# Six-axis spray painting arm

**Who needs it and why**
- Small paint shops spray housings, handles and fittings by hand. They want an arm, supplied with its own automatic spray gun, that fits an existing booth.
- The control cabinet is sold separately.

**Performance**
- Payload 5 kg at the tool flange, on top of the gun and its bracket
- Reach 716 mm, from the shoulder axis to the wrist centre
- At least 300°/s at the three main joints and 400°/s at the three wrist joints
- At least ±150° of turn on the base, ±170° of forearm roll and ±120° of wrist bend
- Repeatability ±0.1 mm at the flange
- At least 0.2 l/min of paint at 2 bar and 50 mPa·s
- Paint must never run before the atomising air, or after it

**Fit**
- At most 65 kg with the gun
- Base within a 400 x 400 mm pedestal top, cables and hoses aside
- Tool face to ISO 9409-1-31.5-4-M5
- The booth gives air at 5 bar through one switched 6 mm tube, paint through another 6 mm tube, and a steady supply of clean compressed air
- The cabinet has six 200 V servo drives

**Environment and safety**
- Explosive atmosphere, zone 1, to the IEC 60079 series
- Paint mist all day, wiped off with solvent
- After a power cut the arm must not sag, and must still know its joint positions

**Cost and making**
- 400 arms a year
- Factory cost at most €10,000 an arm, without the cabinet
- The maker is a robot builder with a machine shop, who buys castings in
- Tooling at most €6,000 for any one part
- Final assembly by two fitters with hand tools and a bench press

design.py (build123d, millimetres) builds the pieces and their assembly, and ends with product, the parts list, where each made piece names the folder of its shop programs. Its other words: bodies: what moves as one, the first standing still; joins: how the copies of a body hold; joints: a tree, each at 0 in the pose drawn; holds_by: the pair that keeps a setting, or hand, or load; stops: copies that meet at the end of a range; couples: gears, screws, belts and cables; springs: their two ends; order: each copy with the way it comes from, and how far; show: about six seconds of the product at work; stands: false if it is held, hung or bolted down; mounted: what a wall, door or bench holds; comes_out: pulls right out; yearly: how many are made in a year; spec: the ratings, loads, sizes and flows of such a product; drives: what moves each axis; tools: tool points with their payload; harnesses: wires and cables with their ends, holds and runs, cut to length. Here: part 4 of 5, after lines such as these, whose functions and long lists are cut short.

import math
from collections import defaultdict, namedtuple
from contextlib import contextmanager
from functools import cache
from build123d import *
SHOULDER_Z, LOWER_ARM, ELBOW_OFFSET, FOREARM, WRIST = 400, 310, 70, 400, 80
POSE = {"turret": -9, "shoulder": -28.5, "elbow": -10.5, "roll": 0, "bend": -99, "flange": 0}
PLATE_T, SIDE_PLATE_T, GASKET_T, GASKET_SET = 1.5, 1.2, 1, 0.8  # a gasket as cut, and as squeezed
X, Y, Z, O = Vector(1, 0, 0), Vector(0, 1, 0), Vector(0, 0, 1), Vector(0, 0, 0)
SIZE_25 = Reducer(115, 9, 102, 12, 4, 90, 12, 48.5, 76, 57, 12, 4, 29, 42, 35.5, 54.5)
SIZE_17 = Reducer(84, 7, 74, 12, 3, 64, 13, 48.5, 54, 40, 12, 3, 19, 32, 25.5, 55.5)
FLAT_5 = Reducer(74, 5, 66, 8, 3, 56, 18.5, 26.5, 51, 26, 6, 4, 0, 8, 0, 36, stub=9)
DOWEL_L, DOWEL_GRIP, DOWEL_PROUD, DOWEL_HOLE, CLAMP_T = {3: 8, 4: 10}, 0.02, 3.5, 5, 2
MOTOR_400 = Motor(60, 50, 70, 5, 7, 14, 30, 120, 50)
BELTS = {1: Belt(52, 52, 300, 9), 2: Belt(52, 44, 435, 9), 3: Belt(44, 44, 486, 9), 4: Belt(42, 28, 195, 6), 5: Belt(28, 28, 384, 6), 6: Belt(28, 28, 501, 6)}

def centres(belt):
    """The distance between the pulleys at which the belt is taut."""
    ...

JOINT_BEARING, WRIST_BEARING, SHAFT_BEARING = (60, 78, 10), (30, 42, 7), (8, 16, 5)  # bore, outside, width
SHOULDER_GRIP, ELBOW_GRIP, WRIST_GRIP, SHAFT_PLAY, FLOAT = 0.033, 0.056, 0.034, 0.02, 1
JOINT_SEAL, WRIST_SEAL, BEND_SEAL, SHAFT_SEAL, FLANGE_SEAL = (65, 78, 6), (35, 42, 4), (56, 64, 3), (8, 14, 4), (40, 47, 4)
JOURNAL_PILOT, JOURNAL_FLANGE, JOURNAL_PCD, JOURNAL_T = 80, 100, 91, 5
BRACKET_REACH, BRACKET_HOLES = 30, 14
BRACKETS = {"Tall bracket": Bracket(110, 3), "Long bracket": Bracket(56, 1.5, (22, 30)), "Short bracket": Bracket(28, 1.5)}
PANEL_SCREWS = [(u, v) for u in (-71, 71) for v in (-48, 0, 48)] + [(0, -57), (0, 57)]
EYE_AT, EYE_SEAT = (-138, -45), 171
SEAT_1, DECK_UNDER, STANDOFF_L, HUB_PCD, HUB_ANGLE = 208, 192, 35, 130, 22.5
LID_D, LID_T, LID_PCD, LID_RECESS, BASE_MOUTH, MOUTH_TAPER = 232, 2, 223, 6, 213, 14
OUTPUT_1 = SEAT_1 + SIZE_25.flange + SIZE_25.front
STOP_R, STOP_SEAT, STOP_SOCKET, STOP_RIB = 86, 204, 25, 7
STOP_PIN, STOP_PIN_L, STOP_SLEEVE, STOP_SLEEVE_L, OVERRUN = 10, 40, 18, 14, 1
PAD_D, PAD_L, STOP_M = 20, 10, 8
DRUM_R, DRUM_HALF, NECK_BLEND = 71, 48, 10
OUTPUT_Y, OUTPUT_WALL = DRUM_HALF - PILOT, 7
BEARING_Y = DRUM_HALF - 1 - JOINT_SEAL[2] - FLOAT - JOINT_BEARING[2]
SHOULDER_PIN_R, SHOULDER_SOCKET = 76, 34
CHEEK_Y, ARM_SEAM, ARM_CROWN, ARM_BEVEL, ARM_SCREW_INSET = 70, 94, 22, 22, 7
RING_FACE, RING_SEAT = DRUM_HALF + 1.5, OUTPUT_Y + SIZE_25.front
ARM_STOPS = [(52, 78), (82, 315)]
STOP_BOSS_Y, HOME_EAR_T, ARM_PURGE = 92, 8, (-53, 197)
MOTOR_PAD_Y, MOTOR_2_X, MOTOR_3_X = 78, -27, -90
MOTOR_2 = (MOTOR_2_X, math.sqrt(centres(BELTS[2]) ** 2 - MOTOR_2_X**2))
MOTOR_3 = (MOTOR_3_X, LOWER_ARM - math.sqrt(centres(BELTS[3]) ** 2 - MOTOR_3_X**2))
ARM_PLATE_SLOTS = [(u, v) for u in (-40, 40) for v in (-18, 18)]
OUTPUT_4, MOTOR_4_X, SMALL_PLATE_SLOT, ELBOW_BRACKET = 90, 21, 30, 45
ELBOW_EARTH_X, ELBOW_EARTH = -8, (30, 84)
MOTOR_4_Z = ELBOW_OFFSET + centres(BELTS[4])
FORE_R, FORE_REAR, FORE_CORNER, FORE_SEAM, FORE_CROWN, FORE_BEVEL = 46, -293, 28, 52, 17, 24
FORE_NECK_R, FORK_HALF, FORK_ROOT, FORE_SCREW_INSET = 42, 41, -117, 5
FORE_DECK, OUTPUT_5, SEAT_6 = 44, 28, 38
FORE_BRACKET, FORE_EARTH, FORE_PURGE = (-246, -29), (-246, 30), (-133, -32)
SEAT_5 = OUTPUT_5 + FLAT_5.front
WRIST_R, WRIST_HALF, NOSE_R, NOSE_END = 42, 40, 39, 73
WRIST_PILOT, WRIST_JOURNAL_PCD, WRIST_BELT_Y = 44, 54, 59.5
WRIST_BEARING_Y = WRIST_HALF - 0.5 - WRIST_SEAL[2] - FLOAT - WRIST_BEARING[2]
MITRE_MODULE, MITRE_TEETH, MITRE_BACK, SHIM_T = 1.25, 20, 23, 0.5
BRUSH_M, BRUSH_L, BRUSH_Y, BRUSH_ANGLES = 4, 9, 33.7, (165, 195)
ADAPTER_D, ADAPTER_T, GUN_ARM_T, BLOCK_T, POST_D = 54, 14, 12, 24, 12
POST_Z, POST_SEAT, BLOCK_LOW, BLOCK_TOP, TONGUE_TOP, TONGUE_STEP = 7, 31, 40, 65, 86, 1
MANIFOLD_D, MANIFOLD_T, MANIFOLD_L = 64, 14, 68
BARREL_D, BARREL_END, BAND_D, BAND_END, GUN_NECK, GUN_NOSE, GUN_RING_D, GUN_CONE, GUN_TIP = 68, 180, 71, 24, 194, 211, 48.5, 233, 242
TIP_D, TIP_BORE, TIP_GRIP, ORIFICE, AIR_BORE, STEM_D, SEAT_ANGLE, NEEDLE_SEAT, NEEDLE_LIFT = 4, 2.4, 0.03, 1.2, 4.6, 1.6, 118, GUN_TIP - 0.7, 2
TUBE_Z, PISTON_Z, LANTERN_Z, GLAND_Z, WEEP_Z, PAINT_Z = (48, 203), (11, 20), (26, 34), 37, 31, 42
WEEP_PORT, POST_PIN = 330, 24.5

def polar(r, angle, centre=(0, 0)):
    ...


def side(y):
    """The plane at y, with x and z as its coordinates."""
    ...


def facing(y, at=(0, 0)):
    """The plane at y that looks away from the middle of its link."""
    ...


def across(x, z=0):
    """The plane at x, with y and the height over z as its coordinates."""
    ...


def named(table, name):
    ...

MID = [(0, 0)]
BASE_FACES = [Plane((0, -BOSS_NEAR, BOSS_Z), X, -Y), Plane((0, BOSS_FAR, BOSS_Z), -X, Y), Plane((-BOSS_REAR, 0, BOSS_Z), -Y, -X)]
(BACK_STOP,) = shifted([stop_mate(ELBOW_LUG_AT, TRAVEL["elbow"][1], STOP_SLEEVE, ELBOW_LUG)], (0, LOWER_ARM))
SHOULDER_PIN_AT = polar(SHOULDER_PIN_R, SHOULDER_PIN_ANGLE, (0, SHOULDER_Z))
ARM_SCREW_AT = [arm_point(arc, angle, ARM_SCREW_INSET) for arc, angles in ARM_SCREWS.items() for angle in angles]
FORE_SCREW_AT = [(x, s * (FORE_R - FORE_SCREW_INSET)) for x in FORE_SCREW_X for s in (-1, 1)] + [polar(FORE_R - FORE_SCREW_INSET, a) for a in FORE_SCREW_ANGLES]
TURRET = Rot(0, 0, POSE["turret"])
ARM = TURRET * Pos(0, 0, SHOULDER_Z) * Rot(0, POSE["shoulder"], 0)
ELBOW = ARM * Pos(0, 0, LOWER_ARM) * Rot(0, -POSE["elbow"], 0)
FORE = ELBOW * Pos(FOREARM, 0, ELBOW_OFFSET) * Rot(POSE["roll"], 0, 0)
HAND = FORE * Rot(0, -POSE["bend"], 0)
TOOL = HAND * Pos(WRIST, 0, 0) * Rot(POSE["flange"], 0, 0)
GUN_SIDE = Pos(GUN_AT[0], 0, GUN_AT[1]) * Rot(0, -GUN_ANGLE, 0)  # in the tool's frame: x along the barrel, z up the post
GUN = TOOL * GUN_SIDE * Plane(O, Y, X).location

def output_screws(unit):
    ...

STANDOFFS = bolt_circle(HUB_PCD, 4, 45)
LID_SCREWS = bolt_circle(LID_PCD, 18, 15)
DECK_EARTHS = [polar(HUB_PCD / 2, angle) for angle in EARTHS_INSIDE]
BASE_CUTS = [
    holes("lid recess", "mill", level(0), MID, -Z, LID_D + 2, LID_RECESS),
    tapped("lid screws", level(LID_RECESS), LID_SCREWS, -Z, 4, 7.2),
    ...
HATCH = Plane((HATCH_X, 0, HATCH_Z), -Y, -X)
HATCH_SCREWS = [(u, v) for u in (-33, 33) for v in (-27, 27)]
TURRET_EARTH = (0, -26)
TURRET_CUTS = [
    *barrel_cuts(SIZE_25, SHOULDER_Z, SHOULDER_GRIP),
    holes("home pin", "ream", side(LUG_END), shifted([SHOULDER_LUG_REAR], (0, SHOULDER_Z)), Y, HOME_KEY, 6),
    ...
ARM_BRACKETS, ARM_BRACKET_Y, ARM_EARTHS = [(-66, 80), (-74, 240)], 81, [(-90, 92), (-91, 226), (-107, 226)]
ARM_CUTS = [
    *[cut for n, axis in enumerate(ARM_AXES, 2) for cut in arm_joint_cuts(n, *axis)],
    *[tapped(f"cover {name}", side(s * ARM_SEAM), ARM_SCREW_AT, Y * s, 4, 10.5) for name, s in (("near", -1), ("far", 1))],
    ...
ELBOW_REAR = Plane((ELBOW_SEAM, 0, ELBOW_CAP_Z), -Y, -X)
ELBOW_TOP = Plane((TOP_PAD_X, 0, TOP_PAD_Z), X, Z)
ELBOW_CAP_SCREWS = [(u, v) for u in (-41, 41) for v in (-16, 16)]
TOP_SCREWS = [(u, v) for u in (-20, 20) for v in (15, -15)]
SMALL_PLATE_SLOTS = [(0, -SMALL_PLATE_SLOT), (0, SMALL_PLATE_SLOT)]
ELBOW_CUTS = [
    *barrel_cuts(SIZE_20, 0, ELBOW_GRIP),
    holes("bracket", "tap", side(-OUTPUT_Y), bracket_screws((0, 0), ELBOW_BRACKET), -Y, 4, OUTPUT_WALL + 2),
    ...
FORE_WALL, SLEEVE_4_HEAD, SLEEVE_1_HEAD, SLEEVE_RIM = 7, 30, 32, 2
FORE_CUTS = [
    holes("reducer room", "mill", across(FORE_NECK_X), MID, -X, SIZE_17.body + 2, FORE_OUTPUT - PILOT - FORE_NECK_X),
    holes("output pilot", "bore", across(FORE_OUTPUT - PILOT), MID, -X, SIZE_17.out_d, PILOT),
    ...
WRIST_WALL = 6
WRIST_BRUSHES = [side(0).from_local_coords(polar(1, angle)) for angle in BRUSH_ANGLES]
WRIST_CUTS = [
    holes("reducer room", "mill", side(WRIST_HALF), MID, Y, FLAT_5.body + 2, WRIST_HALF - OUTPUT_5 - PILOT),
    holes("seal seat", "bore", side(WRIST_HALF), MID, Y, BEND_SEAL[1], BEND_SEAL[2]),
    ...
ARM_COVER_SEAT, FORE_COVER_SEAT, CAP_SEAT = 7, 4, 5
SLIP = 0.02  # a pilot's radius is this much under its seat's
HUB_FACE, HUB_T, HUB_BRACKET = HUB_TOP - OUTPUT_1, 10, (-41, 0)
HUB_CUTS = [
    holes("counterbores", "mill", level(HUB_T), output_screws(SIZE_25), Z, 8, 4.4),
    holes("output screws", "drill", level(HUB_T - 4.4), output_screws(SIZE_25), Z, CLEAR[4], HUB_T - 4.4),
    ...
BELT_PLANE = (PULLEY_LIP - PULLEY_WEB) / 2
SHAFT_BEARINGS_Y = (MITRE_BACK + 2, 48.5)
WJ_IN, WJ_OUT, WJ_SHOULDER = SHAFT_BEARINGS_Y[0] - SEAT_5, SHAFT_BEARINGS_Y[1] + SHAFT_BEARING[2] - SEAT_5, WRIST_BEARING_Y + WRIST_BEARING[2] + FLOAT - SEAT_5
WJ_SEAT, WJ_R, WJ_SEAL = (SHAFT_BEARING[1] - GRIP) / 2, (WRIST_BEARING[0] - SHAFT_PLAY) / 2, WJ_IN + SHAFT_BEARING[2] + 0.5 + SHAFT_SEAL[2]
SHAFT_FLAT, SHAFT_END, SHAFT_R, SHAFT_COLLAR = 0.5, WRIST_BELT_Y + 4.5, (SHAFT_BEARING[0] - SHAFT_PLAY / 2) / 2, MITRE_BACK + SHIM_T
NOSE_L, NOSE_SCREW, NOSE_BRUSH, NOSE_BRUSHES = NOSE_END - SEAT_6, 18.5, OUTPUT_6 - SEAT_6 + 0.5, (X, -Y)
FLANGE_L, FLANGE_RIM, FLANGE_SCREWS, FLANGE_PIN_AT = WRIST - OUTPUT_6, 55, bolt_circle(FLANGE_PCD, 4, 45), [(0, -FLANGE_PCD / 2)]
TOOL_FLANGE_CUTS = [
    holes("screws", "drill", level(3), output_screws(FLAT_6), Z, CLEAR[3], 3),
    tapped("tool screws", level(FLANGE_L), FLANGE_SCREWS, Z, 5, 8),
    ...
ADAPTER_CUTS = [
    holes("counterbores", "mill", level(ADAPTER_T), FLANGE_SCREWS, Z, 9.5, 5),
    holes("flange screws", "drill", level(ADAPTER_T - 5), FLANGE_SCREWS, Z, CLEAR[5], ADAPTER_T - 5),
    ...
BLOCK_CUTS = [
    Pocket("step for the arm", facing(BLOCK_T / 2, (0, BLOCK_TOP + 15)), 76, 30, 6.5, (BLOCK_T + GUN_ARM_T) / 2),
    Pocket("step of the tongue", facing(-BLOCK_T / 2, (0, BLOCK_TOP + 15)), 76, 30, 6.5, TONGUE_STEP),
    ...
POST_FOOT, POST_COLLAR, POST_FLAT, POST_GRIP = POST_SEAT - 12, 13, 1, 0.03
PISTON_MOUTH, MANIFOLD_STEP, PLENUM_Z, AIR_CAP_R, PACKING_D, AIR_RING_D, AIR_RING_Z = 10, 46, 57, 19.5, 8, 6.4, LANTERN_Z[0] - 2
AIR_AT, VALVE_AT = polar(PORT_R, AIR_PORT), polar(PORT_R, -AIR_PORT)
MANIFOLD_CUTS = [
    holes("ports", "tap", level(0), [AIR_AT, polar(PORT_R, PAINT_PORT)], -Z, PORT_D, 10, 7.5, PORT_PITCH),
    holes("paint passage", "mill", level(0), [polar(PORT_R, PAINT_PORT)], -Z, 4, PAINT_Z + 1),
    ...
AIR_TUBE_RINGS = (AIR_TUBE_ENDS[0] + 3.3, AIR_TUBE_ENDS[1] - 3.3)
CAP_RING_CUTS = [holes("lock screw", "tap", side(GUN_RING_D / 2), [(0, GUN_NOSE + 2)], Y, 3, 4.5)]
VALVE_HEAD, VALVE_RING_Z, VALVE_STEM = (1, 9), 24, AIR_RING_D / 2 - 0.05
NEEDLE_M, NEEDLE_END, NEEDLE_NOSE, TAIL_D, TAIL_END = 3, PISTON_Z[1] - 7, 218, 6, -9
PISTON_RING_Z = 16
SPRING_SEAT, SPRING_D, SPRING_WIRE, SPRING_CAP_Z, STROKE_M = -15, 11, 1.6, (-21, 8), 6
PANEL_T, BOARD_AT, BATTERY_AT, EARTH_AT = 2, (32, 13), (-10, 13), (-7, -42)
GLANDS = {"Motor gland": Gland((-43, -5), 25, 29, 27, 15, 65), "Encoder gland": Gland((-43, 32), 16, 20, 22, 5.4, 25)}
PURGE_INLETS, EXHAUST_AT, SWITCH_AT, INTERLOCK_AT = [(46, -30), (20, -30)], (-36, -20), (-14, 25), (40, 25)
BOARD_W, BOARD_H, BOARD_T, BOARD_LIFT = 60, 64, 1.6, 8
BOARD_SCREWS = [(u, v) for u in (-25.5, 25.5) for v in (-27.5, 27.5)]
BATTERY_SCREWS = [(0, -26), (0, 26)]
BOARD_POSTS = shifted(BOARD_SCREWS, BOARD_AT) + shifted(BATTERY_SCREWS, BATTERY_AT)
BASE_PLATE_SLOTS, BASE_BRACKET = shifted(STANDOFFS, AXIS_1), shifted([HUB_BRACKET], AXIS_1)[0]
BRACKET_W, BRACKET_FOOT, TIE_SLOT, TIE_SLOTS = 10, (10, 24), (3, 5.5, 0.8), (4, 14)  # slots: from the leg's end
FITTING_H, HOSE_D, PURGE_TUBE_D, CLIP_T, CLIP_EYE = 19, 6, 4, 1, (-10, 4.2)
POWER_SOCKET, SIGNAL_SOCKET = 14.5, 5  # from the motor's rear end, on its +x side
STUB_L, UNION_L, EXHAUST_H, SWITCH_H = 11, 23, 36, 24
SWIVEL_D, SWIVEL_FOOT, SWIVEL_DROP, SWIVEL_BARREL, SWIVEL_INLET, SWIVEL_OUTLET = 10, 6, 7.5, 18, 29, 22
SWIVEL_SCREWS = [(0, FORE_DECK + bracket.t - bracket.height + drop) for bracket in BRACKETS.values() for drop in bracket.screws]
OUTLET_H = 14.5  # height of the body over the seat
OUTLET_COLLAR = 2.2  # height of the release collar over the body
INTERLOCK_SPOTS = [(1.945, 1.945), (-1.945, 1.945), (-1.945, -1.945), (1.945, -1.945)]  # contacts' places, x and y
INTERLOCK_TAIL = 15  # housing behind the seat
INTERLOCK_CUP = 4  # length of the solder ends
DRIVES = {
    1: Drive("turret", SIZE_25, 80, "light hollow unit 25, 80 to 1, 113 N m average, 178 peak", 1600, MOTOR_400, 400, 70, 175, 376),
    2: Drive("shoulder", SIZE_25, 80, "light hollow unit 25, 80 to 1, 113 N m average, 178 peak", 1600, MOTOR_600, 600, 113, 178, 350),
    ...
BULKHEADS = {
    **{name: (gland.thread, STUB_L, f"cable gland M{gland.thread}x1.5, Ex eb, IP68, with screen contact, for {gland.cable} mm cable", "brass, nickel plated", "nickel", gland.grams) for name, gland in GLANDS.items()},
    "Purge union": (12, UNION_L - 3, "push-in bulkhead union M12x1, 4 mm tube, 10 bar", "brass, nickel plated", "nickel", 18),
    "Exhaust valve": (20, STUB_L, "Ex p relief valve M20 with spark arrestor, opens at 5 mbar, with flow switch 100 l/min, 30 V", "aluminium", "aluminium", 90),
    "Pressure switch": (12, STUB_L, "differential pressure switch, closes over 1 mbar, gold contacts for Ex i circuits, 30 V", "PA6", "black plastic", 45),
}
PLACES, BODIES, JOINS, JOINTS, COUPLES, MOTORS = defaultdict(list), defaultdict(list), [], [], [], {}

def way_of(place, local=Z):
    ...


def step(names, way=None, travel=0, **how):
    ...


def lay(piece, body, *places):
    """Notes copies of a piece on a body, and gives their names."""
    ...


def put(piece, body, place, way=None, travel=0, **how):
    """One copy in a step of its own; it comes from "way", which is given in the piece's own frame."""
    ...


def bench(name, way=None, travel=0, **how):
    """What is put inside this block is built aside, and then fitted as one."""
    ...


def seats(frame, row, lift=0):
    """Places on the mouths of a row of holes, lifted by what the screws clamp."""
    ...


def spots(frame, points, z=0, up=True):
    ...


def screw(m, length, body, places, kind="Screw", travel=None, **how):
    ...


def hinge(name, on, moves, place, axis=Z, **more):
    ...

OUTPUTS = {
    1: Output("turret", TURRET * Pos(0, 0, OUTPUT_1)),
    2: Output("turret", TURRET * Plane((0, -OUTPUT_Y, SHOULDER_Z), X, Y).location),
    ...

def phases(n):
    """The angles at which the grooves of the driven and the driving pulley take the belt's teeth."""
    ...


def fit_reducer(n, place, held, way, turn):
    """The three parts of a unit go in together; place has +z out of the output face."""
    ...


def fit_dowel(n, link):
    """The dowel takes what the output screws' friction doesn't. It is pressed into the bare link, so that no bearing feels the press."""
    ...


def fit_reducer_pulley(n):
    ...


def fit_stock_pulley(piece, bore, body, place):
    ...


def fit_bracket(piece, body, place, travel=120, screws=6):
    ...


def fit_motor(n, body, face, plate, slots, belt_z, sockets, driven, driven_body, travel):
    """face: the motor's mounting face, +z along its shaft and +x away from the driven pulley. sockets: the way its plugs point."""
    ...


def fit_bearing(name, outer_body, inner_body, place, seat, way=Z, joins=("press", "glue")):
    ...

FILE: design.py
def fit_preload(name, size, body, bearing):
    """The wave spring and the O-ring go onto a journal before it enters the bearing at that place."""
    put(f"{name} wave spring", body, bearing * Pos(0, 0, size[2]), -Z, 30)
    put(f"{name} O-ring", body, bearing * Pos(0, 0, size[2] / 2), -Z, 30)


def fit_purge_outlet(body, place, *way, **how):
    step(lay("Purge outlet", body, place) + lay("Purge outlet collar", body, place), *way, **how)


def fit_stop(body, place):
    put("Stop pad", body, place, Z, 40)
    screw(STOP_M, 25, body, [place * Pos(0, 0, PAD_L)], "Cover screw", 50)


def fit_stop_pin(body, casting, place, sunk, way):
    """A hardened pin, pressed so deep into its boss, with a urethane sleeve."""
    pin = put(f"Dowel {STOP_PIN}x{STOP_PIN_L}", body, place * Pos(0, 0, -sunk), way, 50)
    JOINS.extend([[pin, casting, "press"], [put("Stop sleeve", body, place, Z, 30), pin, "press"]])


# ---------------------------------------------------------------- axis 1
WORLD, DRIVE_1 = Location(), Pos(0, 0, OUTPUT_1)
put("Base", "base", WORLD)
fit_reducer(1, DRIVE_1, "base", Z, phases(1)[0])
screw(4, 16, "base", seats(WORLD, named(BASE_CUTS, "reducer screws"), SIZE_25.flange))
pulley = fit_reducer_pulley(1)
JOINS.append([put("Crash pin", "base", Pos(0, STOP_R, STOP_SEAT - STOP_SOCKET), Z, 60), "Base-1", "press"])
put("Turret sleeve", "turret", TURRET * DRIVE_1, Z, 90)
with bench("hub", Z, 30):
    fit_dowel(1, put("Turret hub", "turret", TURRET * DRIVE_1))
screw(4, 12, "turret", seats(TURRET * DRIVE_1, named(HUB_CUTS, "output screws")))
fit_bracket("Tall bracket", "turret", TURRET * DRIVE_1 * Pos(*HUB_BRACKET, HUB_T), screws=8)
with bench("turret", Z, 170):
    fit_dowel(2, put("Turret", "turret", TURRET))
    JOINS.append([put("Crash pin", "turret", TURRET * facing(DRUM_HALF - SHOULDER_SOCKET, SHOULDER_PIN_AT).location, Z, 60), "Turret-1", "press"])
screw(5, 16, "turret", seats(TURRET, named(TURRET_CUTS, "hub screws"), HUB_FACE), travel=260)
plugs = lay("Deck plug", "base", *[Pos(p.X, p.Y, DECK_UNDER) for p in named(BASE_CUTS, "driver holes").at])
step(plugs, -Z, 210)
JOINS.extend([plug, "Base-1", "snap"] for plug in plugs)
step(lay("Standoff", "base", *spots(WORLD, STANDOFFS, DECK_UNDER, False)), -Z, 210)
FACE_1 = Pos(centres(BELTS[1]), 0, DECK_UNDER - STANDOFF_L - MOTOR_400.m)
fit_motor(1, "base", FACE_1, "Base motor plate", BASE_PLATE_SLOTS, OUTPUT_1 - SIZE_25.end + BELT_PLANE - FACE_1.position.Z, 180, pulley, "input 1", 200)
fit_bracket("Tall bracket", "base", FACE_1 * Pos(*BASE_BRACKET) * Rot(180, 0, 0), 170, 8)


# ---------------------------------------------------------------- axes 2 and 3
def fit_arm_joint(n, z, motor_at, sockets, casting, clamp, frame, frame_z):
    """Reducer from the near side; its output screws, the bearing, the seal and the journal from the far side."""
    unit, (link, output) = DRIVES[n].unit, OUTPUTS[n]
    toward = math.degrees(math.atan2(motor_at[1] - z, motor_at[0]))
    fit_reducer(n, ARM * Plane((0, -OUTPUT_Y, z), X, Y).location, "lower arm", -Z, -toward - phases(n)[0])
    screw(unit.m, 16, "lower arm", seats(ARM, named(ARM_CUTS, f"reducer screws {n}"), unit.flange))
    put(clamp, link, output * Pos(0, 0, OUTPUT_WALL), Z, 150)
    screw(4, 16, link, spots(output, output_screws(unit), OUTPUT_WALL + CLAMP_T))
    if n == 3:
        fit_bracket("Short bracket", link, output * Pos(0, 0, OUTPUT_WALL + CLAMP_T) * Rot(0, 0, -ELBOW_BRACKET), 150, 8)
    bearing = frame * facing(BEARING_Y, (0, frame_z)).location
    fit_bearing("Joint", link, "lower arm", bearing, casting)
    JOINS.append([put("Joint seal", link, bearing * Pos(0, 0, JOINT_BEARING[2] + FLOAT + 0.6), Z, 90), casting, "press"])
    with bench(f"journal {n}", way_of(bearing), 90):
        put("Journal", "lower arm", ARM * facing(RING_SEAT, (0, z)).location)
        fit_preload("Joint", JOINT_BEARING, "lower arm", bearing)
    screw(4, 12, "lower arm", seats(ARM, named(ARM_CUTS, f"journal screws {n}"), JOURNAL_T))
    face = ARM * facing(-MOTOR_PAD_Y, motor_at).location * Rot(0, 0, toward)
    fit_motor(n, "lower arm", face, "Arm motor plate", ARM_PLATE_SLOTS, OUTPUT_Y + unit.end - BELT_PLANE - MOTOR_PAD_Y, sockets, fit_reducer_pulley(n), f"input {n}", 170)


with bench("lower arm", way_of(ARM), 220):
    put("Lower arm", "lower arm", ARM)
    fit_purge_outlet("lower arm", ARM * Plane((ARM_PURGE[0], -CHEEK_Y, ARM_PURGE[1]), X, Y).location, way_of(ARM, Y), 170)
    for x, z in ARM_STOPS:
        fit_stop("lower arm", ARM * side(CHEEK_Y).location * Pos(x, z))
    fit_stop_pin("lower arm", "Lower arm-1", ARM * side(CHEEK_Y).location * Pos(*BACK_STOP), STOP_BOSS_Y - CHEEK_Y, -Z)
fit_arm_joint(2, 0, MOTOR_2, 90, "Turret-1", "Clamp ring", TURRET, SHOULDER_Z)
with bench("elbow housing", way_of(ELBOW), 170):
    fit_dowel(3, put("Elbow housing", "elbow housing", ELBOW))
fit_arm_joint(3, LOWER_ARM, MOTOR_3, 0, "Elbow housing-1", "Clamp disc", ELBOW, 0)
for at in ARM_BRACKETS:
    fit_bracket("Short bracket", "lower arm", ARM * facing(ARM_BRACKET_Y, at).location)

# ---------------------------------------------------------------- axis 4
NECK_4 = OUTPUTS[4].face
with bench("reducer 4", way_of(ELBOW, X), 100):
    fit_reducer(4, ELBOW * Plane((OUTPUT_4, 0, ELBOW_OFFSET), Z, X).location, "elbow housing", Z, phases(4)[0])
    pulley = fit_reducer_pulley(4)
screw(3, 12, "elbow housing", seats(ELBOW, named(ELBOW_CUTS, "reducer screws"), SIZE_17.flange))
fit_motor(4, "elbow housing", ELBOW * Plane((MOTOR_4_X, 0, MOTOR_4_Z), Z, X).location, "Small motor plate", SMALL_PLATE_SLOTS, OUTPUT_4 - SIZE_17.end + BELT_PLANE - MOTOR_4_X, 180, pulley, "input 4", 150)
put("Forearm sleeve", "forearm", NECK_4, Z, 90)
with bench("forearm", way_of(FORE, X), 60):
    fit_dowel(4, put("Forearm", "forearm", FORE))
screw(3, 12, "forearm", spots(NECK_4, output_screws(SIZE_17), FORE_WALL), travel=370)  # by a long driver, between the prongs and through the fork's root
JOINS.append([put("End cap", "forearm", FORE * across(FORK_ROOT).location, Z, 180), "Forearm-1", "press"])
fit_purge_outlet("forearm", FORE * Plane((FORE_PURGE[0], -FORK_HALF, FORE_PURGE[1]), X, Y).location, path=[list(way_of(FORE, move)) for move in (Y * 10, -Z * FORE_PURGE[1], Y * 100)])
FORE_TIE = FORE * Plane((FORE_BRACKET[0], FORE_DECK + BRACKETS["Long bracket"].t, FORE_BRACKET[1]), Z, -Y).location
SWIVEL_SEAT = FORE * Pos(FORE_BRACKET[0], 0, FORE_BRACKET[1] + BRACKET_REACH - BRACKETS["Long bracket"].t)
with bench("forearm bracket", way_of(FORE, Y), 120):
    put("Long bracket", "forearm", FORE_TIE)
    step(lay("Purge swivel", "forearm", SWIVEL_SEAT) + lay("Purge swivel rotor", "forearm", SWIVEL_SEAT), way_of(FORE, -Z), 30)
    screw(3, 6, "forearm", spots(SWIVEL_SEAT, SWIVEL_SCREWS, BRACKETS["Long bracket"].t), "Button screw")
screw(4, 6, "forearm", seats(FORE, named(FORE_CUTS, "bracket"), BRACKETS["Long bracket"].t), "Button screw")

# ---------------------------------------------------------------- axes 5 and 6
NOSE = HAND * across(0).location
NEAR_CHEEK, FAR_CHEEK = [FORE * Plane(O, -X, Y * s).location for s in (-1, 1)]  # +z outward, +x toward the motors
BEVEL = NEAR_CHEEK * Rot(0, 0, phases(6)[0])
MITRE_TURN = POSE["bend"] - phases(6)[0] + 180 / MITRE_TEETH  # a gap of one gear meets a tooth of the other


def fit_mitre_gear(body, place):
    """The gear lies against its shaft's shoulder, on a shim that sets the mesh."""
    put("Shim ring", body, place * Pos(0, 0, MITRE_BACK), -Z, 30)
    gear = put("Mitre gear", body, place, -Z, 30)
    screw(4, 5, body, [place * across(4 - SHAFT_FLAT + 5, MITRE_BACK - 4).location], "Set screw", 50)
    return gear


with bench("wrist body", way_of(HAND), 120):
    fit_dowel(5, put("Wrist body", "wrist", HAND))
    JOINS.append([put("Bend seal", "wrist", FAR_CHEEK * Pos(0, 0, WRIST_HALF - BEND_SEAL[2]), Z, 30), "Wrist body-1", "press"])
fit_reducer(5, FORE * Plane((0, OUTPUT_5, 0), -X, -Y).location, "forearm", -Z, -phases(5)[0])
screw(3, 10, "forearm", seats(FORE, named(FORE_CUTS, "reducer screws"), FLAT_5.flange))
screw(4, 12, "wrist", spots(OUTPUTS[5].face, output_screws(FLAT_5), WRIST_WALL))
fit_bearing("Wrist", "wrist", "forearm", NEAR_CHEEK * Pos(0, 0, WRIST_BEARING_Y), "Wrist body-1")
JOINS.append([put("Wrist seal", "wrist", NEAR_CHEEK * Pos(0, 0, WRIST_HALF - 0.4 - WRIST_SEAL[2]), Z, 90), "Wrist body-1", "press"])
with bench("reducer 6", way_of(NOSE), 80):
    fit_reducer(6, OUTPUTS[6].face, "wrist", Z, MITRE_TURN)
    wheel = fit_mitre_gear("input 6", NOSE * Rot(0, 0, MITRE_TURN))
with bench("bevel cartridge", way_of(BEVEL), 80):
    put("Wrist journal", "forearm", NEAR_CHEEK * Pos(0, 0, SEAT_5))
    fit_preload("Wrist", WRIST_BEARING, "forearm", NEAR_CHEEK * Pos(0, 0, WRIST_BEARING_Y))
    JOINS.append([put("Shaft seal", "forearm", NEAR_CHEEK * Pos(0, 0, SEAT_5 + WJ_SEAL - SHAFT_SEAL[2]), -Z, 30), "Wrist journal-1", "press"])
    fit_bearing("Shaft", "forearm", "bevel shaft", BEVEL * Pos(0, 0, SHAFT_BEARINGS_Y[1]), "Wrist journal-1", Z, ["press"])
    with bench("bevel shaft", way_of(BEVEL, -Z), 60):  # the inner bearing goes onto the bare shaft; the outer one lies on the anvil with both rings when the shaft enters it
        put("Bevel shaft", "bevel shaft", BEVEL)
        fit_bearing("Shaft", "forearm", "bevel shaft", BEVEL * Pos(0, 0, SHAFT_BEARINGS_Y[0]), "Wrist journal-1", Z, ["press"])
    JOINS.extend([f"Shaft bearing inner ring-{k}", "Bevel shaft-1", "press"] for k in (1, 2))
    pinion = fit_mitre_gear("bevel shaft", BEVEL)
    put("Spacer ring", "bevel shaft", BEVEL * Pos(0, 0, SEAT_5 + WJ_OUT), Z, 30)
    pulley_6 = fit_stock_pulley(f"Plain pulley {BELTS[6].driven}", 8, "bevel shaft", BEVEL * Pos(0, 0, WRIST_BELT_Y))
screw(3, 8, "forearm", seats(FORE, named(FORE_CUTS, "journal screws"), 4))
hinge("bevel shaft", "wrist", "bevel shaft", BEVEL * Pos(0, 0, SEAT_5))  # its bearings sit in the forearm's journal, on the wrist's own axis; its turn is counted against the wrist
COUPLES.append({"follows": "bevel shaft", "drive": "input 6", "ratio": -1, "between": [pinion, wheel]})
pulley_5 = fit_stock_pulley(f"Plain pulley {BELTS[5].driven}", 8, "input 5", FAR_CHEEK * Pos(0, 0, WRIST_BELT_Y) * Rot(0, 0, phases(5)[0]))
for n, cheek, sockets, pulley, body in ((5, FAR_CHEEK, 90, pulley_5, "input 5"), (6, NEAR_CHEEK, -90, pulley_6, "bevel shaft")):
    fit_motor(n, "forearm", cheek * Pos(centres(BELTS[n]), 0, FORE_DECK), "Small motor plate", SMALL_PLATE_SLOTS, WRIST_BELT_Y - FORE_DECK, sockets, pulley, body, 130)
TOOL_FACE = TOOL * across(0).location
with bench("tool flange", way_of(TOOL_FACE), 30):
    fit_dowel(6, put("Tool flange", "tool", TOOL_FACE * Pos(0, 0, -FLANGE_L)))
screw(3, 8, "tool", seats(TOOL_FACE * Pos(0, 0, -FLANGE_L), named(TOOL_FLANGE_CUTS, "screws")))
put("Nose cap", "wrist", NOSE * Pos(0, 0, SEAT_6), Z, 60)
screw(3, 25, "wrist", seats(HAND, named(WRIST_CUTS, "reducer screws"), NOSE_SCREW))
JOINS.append([put("Flange seal", "wrist", NOSE * Pos(0, 0, NOSE_END - FLANGE_SEAL[2] - 0.4), Z, 30), "Nose cap-1", "press"])
# Two brushes on each joint earth wrist and gun past the greased bearings. They press with 0.2 MPa on bare steel behind a lip seal:
# on reducer 5's housing, and on the flange's rim, which is masked against the zinc
for way in WRIST_BRUSHES:
    put("Earthing brush", "wrist", HAND * Plane(way * (FLAT_5.body / 2 - SLIP) + Y * BRUSH_Y, z_dir=way).location, Z, 40)
for way in NOSE_BRUSHES:
    put("Earthing brush", "wrist", NOSE * Plane(way * FLANGE_RIM / 2 + Z * (SEAT_6 + NOSE_BRUSH), z_dir=way).location, Z, 40)

# ---------------------------------------------------------------- connector panel, covers and lids
TERMINAL_T = 0.8
PURGE, PANEL = [face.location * Pos(0, 0, GASKET_SET) for face in BASE_FACES[1:]]
PANEL_FACE = PANEL * Pos(0, 0, PANEL_T)
BOARD, BATTERY = [PANEL_FACE * Pos(*at, -BOARD_LIFT) * Rot(0, 180, 0) for at in (BOARD_AT, BATTERY_AT)]


def close_window(face, t=PANEL_T):
    screw(4, 8, "base", spots(face.location, PANEL_SCREWS, GASKET_SET + t), "Button screw")


def fit_bulkhead(piece, panel, at, outside=True):
    """Through the panel from outside or inside, with its nut on the other side."""
    (place,) = spots(panel, [at], PANEL_T * outside, outside)
    put(piece, "base", place, Z, 40)
    put(f"Panel nut M{BULKHEADS[piece][0]}", "base", *spots(place, MID, -PANEL_T, False), Z, 40)
    return place


def fit_cover(piece, body, place, screws, seat, length):
    """Cast covers and the top plate lie on a bead of liquid gasket, which is no piece"""
    put(piece, body, place, Z, 120)
    screw(4, length, body, spots(place, screws, seat), "Cover screw")


put("Side gasket", "base", BASE_FACES[1].location, Z, 30)
with bench("purge panel", Y, 80):
    put("Purge panel", "base", PURGE)
    UNIONS = [fit_bulkhead("Purge union", PURGE, at) for at in PURGE_INLETS]
    (INTERLOCK,) = spots(PURGE, [INTERLOCK_AT], PANEL_T)
    step([lay(f"Interlock {part}", "base", INTERLOCK)[0] for part in ("socket", "insert", "contacts")], Y, 40)
    JOINS.append(["Interlock insert-1", "Interlock socket-1", "glue"])  # it comes potted into its shell
    put("Interlock nut", "base", INTERLOCK, -Z, 40)
    EXHAUST = fit_bulkhead("Exhaust valve", PURGE, EXHAUST_AT, False)
    SWITCH = fit_bulkhead("Pressure switch", PURGE, SWITCH_AT, False)
close_window(BASE_FACES[1])
put("Side gasket", "base", BASE_FACES[2].location, Z, 30)
with bench("panel", -X, 80):
    put("Connector panel", "base", PANEL)
    posts = lay("Board standoff", "base", *spots(PANEL_FACE, BOARD_POSTS, 0, False))
    step(posts, -X, 20)
    JOINS.extend([post, "Connector panel-1", "press"] for post in posts)
    screw(4, 12, "base", spots(PANEL, [EARTH_AT], PANEL_T))
    for z in (0, -3.2 - TERMINAL_T):  # the second nut clamps the earth terminal, and comes off once more for it
        step(lay("Nut", "base", *spots(PANEL, [EARTH_AT], z, False)), X, 30)
    for name in GLANDS:
        fit_bulkhead(name, PANEL, GLANDS[name].at)
    put("Battery board", "base", BOARD, Z, 30)
    put("Battery", "base", BATTERY, Z, 30)
    screw(3, 6, "base", spots(BOARD, BOARD_SCREWS, BOARD_T) + spots(BATTERY, BATTERY_SCREWS, BOARD_T), "Button screw")
close_window(BASE_FACES[2])
put("Side gasket", "base", BASE_FACES[0].location, Z, 30)
put("Side plate", "base", BASE_FACES[0].location * Pos(0, 0, GASKET_SET), Z, 30)
close_window(BASE_FACES[0], SIDE_PLATE_T)
# Each earth wire has a screw of its own, on a face that is machined and masked against the paint.
screw(5, 8, "base", spots(WORLD, DECK_EARTHS, DECK_UNDER - TERMINAL_T, False), "Button screw", 210)
screw(4, 6, "lower arm", seats(ARM, named(ARM_CUTS, "earth screws"), TERMINAL_T), "Button screw")
for link, frame, cuts in (("turret", TURRET, TURRET_CUTS), ("elbow housing", ELBOW, ELBOW_CUTS), ("forearm", FORE, FORE_CUTS)):
    screw(4, 8, link, seats(frame, named(cuts, "earth screw"), TERMINAL_T), "Button screw")
for lift in (0, 1):  # the outside terminal: the lug of the booth's 4 mm2 equipotential conductor goes between these washers
    put("Washer", "base", *seats(WORLD, named(BASE_CUTS, "earth terminal"), lift), Z, 30)
screw(5, 8, "base", seats(WORLD, named(BASE_CUTS, "earth terminal"), 2), "Button screw", 40)
LID = Pos(0, 0, LID_RECESS - GASKET_SET)
put("Lid gasket", "base", Pos(0, 0, LID_RECESS - GASKET_T), -Z, 30)
put("Bottom lid", "base", LID * Pos(0, 0, -LID_T), -Z, 30)
screw(4, 8, "base", spots(LID, LID_SCREWS, -LID_T, False), "Button screw")
put("Eye bolt", "base", Pos(*EYE_AT, EYE_SEAT) * Rot(0, 0, 20), Z, 30)
fit_cover("Turret cover", "turret", TURRET * HATCH.location, HATCH_SCREWS, CAP_SEAT, 12)
fit_cover("Near arm cover", "lower arm", ARM * facing(-ARM_SEAM).location, ARM_SCREW_AT, ARM_COVER_SEAT, 16)
fit_cover("Far arm cover", "lower arm", ARM * facing(ARM_SEAM).location, [(u, -v) for u, v in ARM_SCREW_AT], ARM_COVER_SEAT, 16)
fit_cover("Elbow cover", "elbow housing", ELBOW * ELBOW_REAR.location, ELBOW_CAP_SCREWS, CAP_SEAT, 12)
put("Top plate", "elbow housing", ELBOW * ELBOW_TOP.location, Z, 30)
TOP_SEATS = spots(ELBOW * ELBOW_TOP.location, TOP_SCREWS, PLATE_T)
CLIPS = [TOP_SEATS.pop(0) * Rot(0, 0, angle) for angle in (-9, 50)]
step(lay("Hose clip", "elbow housing", *CLIPS), way_of(ELBOW), 30)
screw(4, 8, "elbow housing", [clip * Pos(0, 0, CLIP_T) for clip in CLIPS] + TOP_SEATS, "Button screw")
for s in (-1, 1):
    fit_cover("Forearm cover", "forearm", FORE * facing(s * FORE_SEAM).location, FORE_SCREW_AT, FORE_COVER_SEAT, 10)
screw(5, 6, "base", seats(WORLD, named(BASE_CUTS, "gauge port")), "Cover screw", 40)
screw(5, 6, "turret", seats(TURRET, named(TURRET_CUTS, "gauge port")), "Cover screw", 40)
screw(5, 6, "elbow housing", seats(ELBOW, named(ELBOW_CUTS, "nose plug")), "Cover screw", 40)
screw(5, 6, "forearm", seats(FORE, named(FORE_CUTS, "origin plug")), "Button screw", 40)
for port in ("grease inlet", "grease outlet"):
    screw(5, 6, "wrist", seats(HAND, named(WRIST_CUTS, port)), "Set screw", 40)

# ---------------------------------------------------------------- bracket and gun
# Adapter, arm, block and manifold are passivated, which conducts, so the gun is earthed through the flange.
with bench("bracket", way_of(TOOL_FACE), 40):
    put("Gun adapter", "tool", TOOL_FACE)
    JOINS.append([put("Dowel", "tool", TOOL_FACE * Pos(*FLANGE_PIN_AT[0], -6), -Z, 20), "Gun adapter-1", "press"])
    put("Gun arm", "tool", TOOL, X, 20)
    screw(5, 16, "tool", seats(TOOL_FACE, named(ADAPTER_CUTS, "arm screws")))
screw(5, 16, "tool", seats(TOOL_FACE, named(ADAPTER_CUTS, "flange screws")))
put("Gun block", "tool", TOOL * GUN_SIDE, -Y, 60)
screw(5, 16, "tool", seats(TOOL * GUN_SIDE, named(BLOCK_CUTS, "arm screws")), "Button screw")
AIR_INLET, PAINT_INLET = seats(GUN, named(MANIFOLD_CUTS, "ports"))

with bench("gun", way_of(GUN, -Y), 60):
    put("Gun manifold", "tool", GUN)
    JOINS.append([put("Gun post", "tool", TOOL * GUN_SIDE * Pos(POST_Z, 0, 0), Z, 30), "Gun manifold-1", "press"])
    JOINS.append([put("Dowel 4x16", "tool", GUN * Pos(0, POST_PIN, 0), -Z, 30), "Gun manifold-1", "press"])
    for passage in ("cross passage", "weep passage", "feed passage", "pilot passage", "spray passage"):
        screw(4, 4, "tool", seats(GUN, named(MANIFOLD_CUTS, passage), 0.2), "Set screw", 30)
    put("Needle O-ring", "tool", GUN * Pos(0, 0, AIR_RING_Z + 1), Z, 50)
    put("Lantern", "tool", GUN, Z, 50)
    put("Needle packing", "tool", GUN * Pos(0, 0, LANTERN_Z[1]), Z, 50)
    put("Needle gland", "tool", GUN, Z, 40)
    put("Paint tube", "tool", GUN, Z, 30)
    put("Nozzle washer", "tool", GUN * Pos(0, 0, TUBE_Z[1]), Z, 30)
    with bench("air tube", way_of(GUN), 160):
        put("Air tube", "tool", GUN)
        for z, way in zip(AIR_TUBE_RINGS, (-Z, Z)):
            put("Tube O-ring", "tool", GUN * Pos(0, 0, z), way, 20)
    put("Barrel O-ring", "tool", GUN * Pos(0, 0, MANIFOLD_T + 1.3), Z, 240)
    put("Gun barrel", "tool", GUN, Z, 240)
    with bench("nozzle", way_of(GUN), 30):
        put("Nozzle", "tool", GUN)
        JOINS.append([put("Nozzle tip", "tool", GUN, -Z, 60), "Nozzle-1", "press"])
    with bench("air valve", way_of(GUN, -Z), 60):
        put("Air valve", "air valve", GUN * Pos(*VALVE_AT))
        put("Valve O-ring", "air valve", GUN * Pos(*VALVE_AT, VALVE_RING_Z), Z, 30)
    with bench("needle", way_of(GUN, -Z), 240):
        put("Needle", "needle", GUN)
        JOINS.append([put("Needle point", "needle", GUN, Z, 20), "Needle-1", "press"])
        put("Piston", "needle", GUN, -Z, 20)
        put("Piston O-ring", "needle", GUN * Pos(0, 0, PISTON_RING_Z), -Z, 20)
    put("Needle spring", "tool", GUN * Pos(0, 0, SPRING_SEAT), -Z, 30)
    put("Spring cap", "tool", GUN, -Z, 40)
    (STROKE_SCREW,) = screw(STROKE_M, 10, "tool", spots(GUN, MID, TAIL_END - NEEDLE_LIFT - 10, False), "Set screw", 30)  # with a nylon patch, which holds its setting
    put("Air cap", "tool", GUN, Z, 40)
    put("Cap ring", "tool", GUN, Z, 50)
    screw(3, 8, "tool", seats(GUN, CAP_RING_CUTS[0], 8 + AIR_CAP_R - GUN_RING_D / 2))
    put("Air fitting", "tool", AIR_INLET, Z, 40)
    put("Paint fitting", "tool", PAINT_INLET, Z, 40)  # the paint hose comes with the booth
screw(5, 6, "tool", seats(TOOL * GUN_SIDE, named(BLOCK_CUTS, "set screws"), -POST_FLAT), "Set screw", 60)


# ================================================================ wiring
# Supplies, all from the controller's cabinet:
#   motor phases, motor cable: 200 V from one servo drive each; 3.8 A (9 A peak) on axis 2, 2.5 A (9) on 1 and 3, 0.9 A (3) on 4 to 6
#   brakes, motor cable: 24 V, 0.3 A each, two wires from each drive's brake output; springs hold them without power
#   encoders, encoder cable: 5 V, 0.6 A in all, through the battery board, which adds the battery's 3.6 V; each has a screened, twisted data pair
#   the encoder cable's eighth pair senses the 5 V at the board, where the cabinet's supply holds it; its screen ends in the gland
#   Both cables enter by Ex glands, and are plugged inside the pressurised base.
#   earth: from the motor cable to the base casting, which also has the outside terminal; from there to one crimped splice for the motors, the panel, the turret and
#   the lower arm; from the lower arm to elbow housing and forearm. These bonds pass no plug, and the longest way has 0.05 ohm.
#   purge interlock, M12 socket: pressure switch and flow switch, each on an Ex i switch amplifier, 8 V, 8 mA
#   The cabinet has the breaker and the fuses; its stop circuit cuts the drives and the brake supply on two channels.
# The links form one room of about 17 l that is purged and held over the booth's pressure (IEC 60079-2, Ex pxb). Clean air at 2.5 bar enters by two tubes, 60 l/min
# to the forearm's far end and 70 to the lower arm's near cheek, flows back over all six motors and leaves by the exhaust valve in the base. The cabinet switches
# the supplies on after the flow switch has been closed for 3 minutes (15 changes of air at least), then feeds only what leaks, and cuts them, with the data lines, under 1 mbar.
# Only the encoders' backup then stays live, and it is intrinsically safe (IEC 60079-11, Ex ib): 3.9 V and 145 mA at most leave the pack. The board has a second socket,
# where the new pack is plugged in before the old one comes off, so that the axes keep their positions.
def point(frame, x, y, z):
    return list((frame * Pos(x, y, z)).position)


def tie(copy, frame, at, along):
    return {"tie": copy, "at": point(frame, *at), "along": list(way_of(frame, along))}


def socket(copy, by, frame, at, out, row, **more):
    return {"on": copy, "by": by, "at": point(frame, *at), "out": list(way_of(frame, out)), "row": list(way_of(frame, row)), **more}


def single_ends(copy, by, frame, z, out, pins):
    """Wires that end one by one, at the places given by pin."""
    middle = [sum(p[k] for p in pins.values()) / len(pins) for k in (0, 1)]
    return socket(copy, by, frame, (*middle, z), out, X, pins={str(pin): point(frame, *at, z) for pin, at in pins.items()})


def purge_outlet(k, **more):
    return socket(f"Purge outlet-{k}", "fitting", PLACES["Purge outlet"][k - 1], (0, 0, OUTLET_H + OUTLET_COLLAR), Z, X, **more)


def motor_ends(axes):
    ends = {}
    for n in axes:
        ((_, _, cap), case), motor = MOTORS[n], DRIVES[n].motor
        for end, by, z in ((f"m{n}", "Micro-Fit 2x3", POWER_SOCKET), (f"e{n}", "JST PH 6", SIGNAL_SOCKET)):
            ends[end] = socket(cap, by, case, (motor.cap / 2, 0, z - motor.length), X, Y, keyed="axis number on a marker sleeve")
    return ends


def motor_wires(n, starts, ends):
    """Three phases, earth and the brake's pair; starts and ends: their six pins."""
    size, amps = {600: ("AWG20", 3.8), 400: ("AWG20", 2.5), 100: ("AWG24", 0.9)}[DRIVES[n].watts]
    cores = [(f"U{n}", size, "red", amps), (f"V{n}", size, "white", amps), (f"W{n}", size, "black", amps), ("PE", size, "green-yellow", 0), (f"BRAKE{n}", "AWG26", "yellow", 0.3), (f"RETURN{n}", "AWG26", "brown", 0.3)]
    return [[net, start, end, f"{size} {FLEX} {colour}", load] for (net, size, colour, load), start, end in zip(cores, starts, ends)]


def encoder_cable(n, start, end):
    cores = [("+5V", "red", 0.1), ("GND", "black", 0.1), ("VBAT", "orange", 0.001), (f"PS{n}P", "violet", 0.02), (f"PS{n}N", "grey", 0.02), ("SCREEN", "green", 0)]
    return {"kind": "6xAWG28 screened robot cable", "d": 2.7, "from": start[0], "to": end[0], "cores": [[net, str(start[1] + k), str(end[1] + k), colour, load] for k, (net, colour, load) in enumerate(cores, 1)]}


def rolling_encoder(n):
    """Across the roll an encoder's supply is loose wires, and only its data pair is a cable, a thin one."""
    cable = encoder_cable(n, TO_ENCODER[n], (f"e{n}", 0))
    wires = [[net, f"{cable['from']}.{start}", f"{cable['to']}.{end}", f"AWG28 {FLEX} {colour}", load] for net, start, end, colour, load in cable["cores"][:3]]
    return wires, {**cable, "kind": "2xAWG30 twisted pair screened robot cable", "d": 1.3, "cores": cable["cores"][3:]}


def earth_wire(start, end, size="AWG18"):
    return ["PE", f"{start}.1", f"{end}.1", f"{size} {FLEX} green-yellow"]


def deck_earth(k):
    return socket("Base-1", "ring M5", WORLD, (*DECK_EARTHS[k], DECK_UNDER), Vector(*DECK_EARTHS[k]).normalized(), -Z)


def arm_earth(k, out):
    return socket("Lower arm-1", "ring M4", ARM, (ARM_EARTHS[k][0], ARM_BRACKET_Y, ARM_EARTHS[k][1]), out, Y)


def base_plugs(out, other):
    """The plug pairs in the base, where the cabinet's motor cable meets the arm's harness."""
    return {name: {"by": by, "at": [-88, 43, z], "out": list(out), "row": list(Y), "mates": f"{other}.{name}", "fitted_in_place": True} for name, by, z in (("phases", "Mini-Fit 2x9", 108), ("brakes", "Micro-Fit 2x6", 92))}


def base_pins(n):
    """Where the six wires of a motor start in the base."""
    return [*(f"phases.{3 * n - k}" for k in (2, 1, 0)), "earths.1", *(f"brakes.{2 * n - k}" for k in (1, 0))]


def six_pins(plug, before):
    return [f"{plug}.{before + k}" for k in range(1, 7)]


def purge_tube(start, end):
    return {"kind": "black PU hose 4x2.5", "d": PURGE_TUBE_D, "from": start, "to": end}


def elbow_loop(y):
    """A little over half a turn round the inside of the elbow's barrel."""
    return [point(ELBOW, x, y, z) for x, z in (polar(43, -angle) for angle in range(20, 221, 50))]


def parting(out, other):
    """The plug pairs and the tube's union under the far arm cover, where the harnesses of arm and wrist part."""
    return {name: {"by": by, "body": "lower arm", "at": point(ARM, *at), "out": list(way_of(ARM, out)), "row": list(way_of(ARM, X)), "mates": f"{other}.{name}", "fitted_in_place": True}
            for name, by, at in (("motors", "Micro-Fit 2x9", (-38, 104, 178)), ("signals", "Micro-Fit 2x10", (-38, 92, 178)), ("air", "fitting", (-38, 83, 178)))}


# Wires, cables and tubes lie loose between the ties, so that each twists by itself: 520 degrees a metre on axis 1, and 1350 on the 140 mm that lie along axis 4.
# There the data pairs bear 1540 and the wires 2000 or more, and the purge tube ends in a swivel, so that it doesn't twist.
FLEX, MAIN_AXES, WRIST_AXES, ROLLING_AXES = "PTFE flex 600 V", (1, 2, 3), (4, 5, 6), (5, 6)
TO_MOTOR = {n: (f"m{n}", 0) if n in MAIN_AXES else ("motors", 6 * (n - 4)) for n in DRIVES}
TO_ENCODER = {n: (f"e{n}", 0) if n in MAIN_AXES else ("signals", 6 * (n - 4)) for n in DRIVES}
TIE_1, TIE_RISE = HUB_BRACKET[0] + BRACKET_REACH + 6.4, BRACKETS["Tall bracket"].height - sum(TIE_SLOTS) / 2
ARM_TIES = [(x + BRACKET_REACH + r, 100, z) for (x, z), r in zip(ARM_BRACKETS, (6.4, 4.7))]
ARM_HARNESS = {
    "name": "Arm", "after": "@panel",
    "ends": {
        **base_plugs(X, "Motor cable"),
        "deck": deck_earth(1),
        "earths": {"by": "splice", "at": [-112, 10, 84], "along": [-1, 0, 0]},
        "earth": socket("Nut-1", "ring M4", PANEL, (*EARTH_AT, -3.2), Y, -Z),
        "bond": socket("Turret-1", "ring M4", TURRET * HATCH.location, (*TURRET_EARTH, 0), Y, Z),
        "arm bond": arm_earth(0, Z),
        "encoder 1": {"board": "Battery board-1", "ref": "J4"},
        "encoders": {"board": "Battery board-1", "ref": "J2"},
        **{f"purge {k}": socket(f"Purge union-{k}", "fitting", union, (0, 0, -UNION_L), -Z, X) for k, union in enumerate(UNIONS, 1)},
        "cheek": purge_outlet(1, after="Purge outlet-1"),  # this tube is pushed in before the motors fill the bridge
        **motor_ends(MAIN_AXES), **parting(-Z, "Wrist"),
    },
    "holds": {
        "trunk": {"at": [-62, 0, 40], "along": [0.6, 0, -0.8]},
        "base": tie("Tall bracket-2", WORLD, (TIE_1, 0, FACE_1.position.Z - TIE_RISE), Z),
        "turret": tie("Tall bracket-1", TURRET, (TIE_1, 0, OUTPUT_1 + HUB_T + TIE_RISE), Z),
        "shoulder": tie("Short bracket-2", ARM, ARM_TIES[0], Z),
    },
    "runs": [
        ["phases", 125, [-56, 32, 100], [-68, 12, 78], "trunk"],
        ["brakes", 105, [-63, 34, 88], [-72, 14, 70], "trunk"],
        ["deck", 175, [-92, -42, 165], [-114, -28, 118], [-128, -6, 88], "earths"],
        ["encoders", 130, [-100, -22, 100], "trunk"],
        ["encoder 1", 140, [-105, -30, 85], "trunk"],
        ["earth", 50, "earths"],
        ["earths", 75, "trunk"],
        ["purge 1", 205, [-62, 95, 80], [-85, 35, 78], "trunk"],
        ["purge 2", 215, [-45, 90, 85], [-80, 30, 82], "trunk"],
        ["trunk", 120, [-10, 22, 30], "m1"],
        ["trunk", 125, [-10, -22, 26], "e1"],
        ["trunk", 85, [-30, 0, 20], "base"],
        ["base", 325, [0, 0, 165], [0, 0, 238], "turret"],
        ["turret", 220, point(TURRET, -2, 6, 378), point(ARM, 0, 38, 0), point(ARM, -3, 68, 3), point(ARM, -22, 95, 40), "shoulder"],
        ["turret", 140, point(TURRET, -22, 0, 364), point(TURRET, -52, 0, 318), "bond"],
        ["shoulder", 130, point(ARM, -50, 88, 122), point(ARM, -82, 66, 140), "m2"],
        ["shoulder", 135, point(ARM, -55, 98, 125), point(ARM, -82, 82, 143), "e2"],
        ["shoulder", 180, point(ARM, -55, 82, 150), point(ARM, -76, 56, 185), point(ARM, -82, 32, 202), "m3"],
        ["shoulder", 180, point(ARM, -62, 88, 150), point(ARM, -88, 66, 185), point(ARM, -90, 52, 201), "e3"],
        ["shoulder", 240, point(ARM, -36, 82, 150), point(ARM, -48, 45, 192), "cheek"],
        ["shoulder", 120, point(ARM, -40, 102, 116), point(ARM, -65, 102, 130), point(ARM, -86, 88, 120), "arm bond"],
        ["shoulder", 95, "motors"],
        ["shoulder", 95, "signals"],
        ["shoulder", 105, "air"],
    ],
    "wires": [earth_wire("deck", "earths", "AWG16"), *[earth_wire("earths", end) for end in ("earth", "bond", "arm bond")]]
    + [wire for n in DRIVES for wire in motor_wires(n, base_pins(n), six_pins(*TO_MOTOR[n]))],
    "cables": [encoder_cable(n, ("encoders", 6 * (n - 2)) if n > 1 else ("encoder 1", 0), TO_ENCODER[n]) for n in DRIVES] + [purge_tube("purge 1", "air"), purge_tube("purge 2", "cheek")],
}
WRIST_HARNESS = {
    "name": "Wrist", "after": "@panel",
    "ends": {
        **parting(Z, "Arm"), **motor_ends(WRIST_AXES),
        "swivel": socket("Purge swivel rotor-1", "fitting", SWIVEL_SEAT, (-SWIVEL_INLET, 0, -SWIVEL_DROP), -X, Y, after="Purge swivel rotor-1"),  # this tube is drawn out through the window and pushed in before the bracket is fitted
        "to elbow": arm_earth(1, -Z),
        "to forearm": arm_earth(2, -Z),
        "elbow bond": socket("Elbow housing-1", "ring M4", ELBOW, (ELBOW_EARTH_X, *ELBOW_EARTH), -Y, -X),
        "forearm bond": socket("Forearm-1", "ring M4", FORE, (FORE_EARTH[0], FORE_DECK, FORE_EARTH[1]), -Z, Y),
    },
    "holds": {
        "arm": tie("Short bracket-3", ARM, ARM_TIES[1], Z),
        "elbow": tie("Short bracket-1", ELBOW * Rot(0, -ELBOW_BRACKET, 0), (BRACKET_REACH - 6.2, -17.5, 0), -Z),
        "forearm": tie("Long bracket-1", FORE, (FORE_BRACKET[0], -1.5, FORE_BRACKET[1] + BRACKET_REACH + 3.1), X),
    },
    "runs": [
        ["motors", 60, "arm"],
        ["signals", 57, "arm"],
        ["air", 67, "arm"],
        ["to elbow", 105, point(ARM, -85, 86, 198), point(ARM, -62, 94, 194), point(ARM, -45, 99, 212), "arm"],
        ["to forearm", 130, point(ARM, -100, 88, 192), point(ARM, -68, 100, 186), point(ARM, -46, 103, 210), "arm"],
        ["arm", 225, point(ARM, -25, 94, 290), point(ELBOW, 0, 62, 0), point(ELBOW, -12, 28, 8), point(ELBOW, -14, 4, 26), point(ELBOW, 0, -13, 31), "elbow"],
        {"via": ["elbow", 320, *elbow_loop(-24), point(ELBOW, -2, -22, 56), point(ELBOW, -18, -16, 72), point(ELBOW, -42, -4, 74), "m4"], "cover": "sleeve"},
        ["elbow", 345, *elbow_loop(-30), point(ELBOW, 0, -27, 54), point(ELBOW, -18, -24, 76), point(ELBOW, -52, -12, 76), "e4"],
        ["elbow", 398, *elbow_loop(-12), point(ELBOW, -8, -4, 57), point(ELBOW, 18, 0, ELBOW_OFFSET + 2.5), point(ELBOW, 98, 0, ELBOW_OFFSET + 2.5), "forearm"],
        ["elbow", 350, *elbow_loop(-5), point(ELBOW, -7, 0, 52), point(ELBOW, 18, 0, ELBOW_OFFSET - 3.5), point(ELBOW, 98, 0, ELBOW_OFFSET - 3.5), "swivel"],
        ["elbow", 300, *elbow_loop(-18), point(ELBOW, -4, -14, 56), point(ELBOW, -20, -8, 72), point(ELBOW, -20, 6, 82), "elbow bond"],
        ["forearm", 128, point(FORE, -232, -3, 18), point(FORE, -210, -12, 32), point(FORE, -165, -26, 37), "m5"],
        ["forearm", 123, point(FORE, -232, -7, 17), point(FORE, -210, -24, 30), point(FORE, -168, -36, 34), "e5"],
        ["forearm", 72, point(FORE, -233, 4, 19), point(FORE, -220, 22, 37), "m6"],
        ["forearm", 80, point(FORE, -233, 8, 15), point(FORE, -224, 33, 33), "e6"],
        ["forearm", 70, point(FORE, -235, 7, 8), point(FORE, -236, 24, 9), point(FORE, -243, 38, 10), "forearm bond"],
    ],
    "wires": [wire for n in WRIST_AXES for wire in motor_wires(n, six_pins(*TO_MOTOR[n]), six_pins(f"m{n}", 0))]
    + [wire for n in ROLLING_AXES for wire in rolling_encoder(n)[0]] + [earth_wire(f"to {link}", f"{link} bond") for link in ("elbow", "forearm")],
    "cables": [encoder_cable(4, TO_ENCODER[4], ("e4", 0)), *[rolling_encoder(n)[1] for n in ROLLING_AXES], purge_tube("air", "swivel")],
}


def cable_entry(name):
    """The open end of a cable that goes on to the cabinet, and its grip in the gland."""
    place, height = PLACES[name][0], GLANDS[name].height
    return {"by": "open", "at": point(place, 0, 0, height + 14), "out": list(X)}, {"by": f"{name}-1", "at": point(place, 0, 0, height - 11), "along": list(X)}


(MOTOR_END, MOTOR_GRIP), (ENCODER_END, ENCODER_GRIP) = map(cable_entry, GLANDS)
MOTOR_CORES = [("PE", "deck.1", "1.5 mm2", "green-yellow", 0)] + [(net, pin, "0.75 mm2" if pin.startswith("phases") else "0.25 mm2", wire.split()[-1], load)
                                                                 for n in DRIVES for net, pin, _, wire, load in motor_wires(n, base_pins(n), base_pins(n)) if net != "PE"]
MOTOR_CABLE = {
    "name": "Motor cable", "after": "@panel",
    "ends": {"cabinet": MOTOR_END, "jacket": {"by": "strip", "at": point(PLACES["Motor gland"][0], 0, 0, -STUB_L - 3), "along": list(X)}, **base_plugs(-X, "Arm"), "deck": deck_earth(0)},
    "holds": {"gland": MOTOR_GRIP},
    "runs": [["cabinet", 25, "gland", 30, "jacket"], ["jacket", 50, "phases"], ["jacket", 52, "brakes"], ["jacket", 135, [-122, 36, 118], [-104, 22, 168], "deck"]],
    "wires": [[net, f"jacket.{k}", pin, f"{size} 600 V {colour}", load] for k, (net, pin, size, colour, load) in enumerate(MOTOR_CORES, 1)],
    "cables": [{"kind": f"{len(MOTOR_CORES)}x0.75 screened motor cable 600 V", "d": GLANDS["Motor gland"].cable, "from": "cabinet", "to": "jacket",
                "cores": [[net, str(k), str(k), f"{colour} {size}", load] for k, (net, _, size, colour, load) in enumerate(MOTOR_CORES, 1)]}],
}
SENSE_CORES = [("+5V", "white", 0.001), ("GND", "brown", 0.001)]
LINK_CORES = [("+5V", "red", 0.6), ("GND", "black", 0.6), *[(f"PS{n}{pole}", colour, 0.02) for n in DRIVES for pole, colour in (("P", "violet"), ("N", "grey"))], *SENSE_CORES]
SWITCH_PINS = {1: (14, -2.5), 2: (14, 2.5)}
HARNESSES = [
    ARM_HARNESS,
    WRIST_HARNESS,
    MOTOR_CABLE,
    {"name": "Fork air", "after": "@forearm bracket",
     "ends": {"swivel": socket("Purge swivel-1", "fitting", SWIVEL_SEAT, (0, 0, -SWIVEL_OUTLET), -Z, X), "fork": purge_outlet(2)},
     "runs": [["swivel", 154, point(FORE, -228, 2, -38), point(FORE, -165, 4, -33), "fork"]], "cables": [purge_tube("swivel", "fork")]},
    {"name": "Encoder cable", "after": "@panel",
     "ends": {"cabinet": ENCODER_END, "board": {"board": "Battery board-1", "ref": "J1", "fitted_in_place": True}},
     "holds": {"gland": ENCODER_GRIP},
     "runs": [["cabinet", 25, "gland", 165, [-96, 5, 137], "board"]],
     "cables": [{"kind": "8x2xAWG26 twisted pair screened cable", "d": GLANDS["Encoder gland"].cable, "from": "cabinet", "to": "board", "cores": [[net, str(k), str(k), colour, load] for k, (net, colour, load) in enumerate(LINK_CORES, 1)]}]},
    {"name": "Interlock", "after": "@purge panel",
     "ends": {"socket": single_ends("Interlock contacts-1", "solder", INTERLOCK, -INTERLOCK_TAIL - INTERLOCK_CUP, -Z, dict(enumerate(INTERLOCK_SPOTS, 1))),
              "pressure": single_ends("Pressure switch-1", "ferrule", SWITCH, SWITCH_H, Z, SWITCH_PINS), "flow": single_ends("Exhaust valve-1", "ferrule", EXHAUST, EXHAUST_H, Z, SWITCH_PINS)},
     "runs": [{"via": ["socket", 60, "pressure"], "cover": "blue sleeve"}, {"via": ["socket", 110, "flow"], "cover": "blue sleeve"}],
     "wires": [[f"{switch.upper()}{k}", f"socket.{first + k}", f"{switch}.{k}", "AWG24 PTFE blue", 0.008] for first, switch in ((0, "pressure"), (2, "flow")) for k in SWITCH_PINS]},
    {"name": "Battery lead", "after": "@panel", "ends": {"cell": socket("Battery-1", "lead", BATTERY, (0, 0, 20), Z, X, pitch=2), "board": {"board": "Battery board-1", "ref": "J3"}},
     "runs": [["cell", 55, "board"]], "wires": [["CELL1", "cell.1", "board.1", "AWG26 red", 0.01], ["GND", "cell.2", "board.2", "AWG26 black", 0.01]]},
    # The hose's two long loops stand out sideways with the slack that the axes need
    {"name": "Gun air",
     "ends": {"supply": {"by": "open", "at": [-222, -52, 8], "out": [0.15, 0, 1]}, "gun": socket("Air fitting-1", "fitting", AIR_INLET, (0, 0, FITTING_H), Z, X)},
     "holds": {"eye": tie("Eye bolt-1", WORLD, (-151.5, -54, 194), Vector(0.42, 0.13, 0.9)),
               **{name: {"by": f"Hose clip-{k + 1}", "at": point(CLIPS[k], CLIP_EYE[0], 0, CLIP_EYE[1]), "along": list(way_of(CLIPS[k], -Y))} for k, name in enumerate(("far", "near"))},
               "bracket": tie("Gun arm-1", TOOL, (ADAPTER_T + 12.5, 0, 38), Y)},
     "runs": [["supply", 200, [-196, -54, 103], "eye"],
              ["eye", 1120, [-163, 92, 290], [-140, 260, 400], [-90, 340, 520], [-100, 330, 660], [-160, 190, 790], "far"],
              ["far", 43, "near"],
              ["near", 837, [-95, -110, 770], [10, -200, 700], [130, -240, 670], [225, -205, 700], [250, -126, 745], "bracket"],
              ["bracket", 325, [250, 20, 774], [203, 30, 771], [168, -4, 729], [160, -28, 683], [180, -44, 643], "gun"]],
     "cables": [{"kind": "blue antistatic PU hose 6x4", "d": HOSE_D, "from": "supply", "to": "gun"}]},
]


def copies(piece, shape):
    return [place * shape for place in PLACES[piece]]
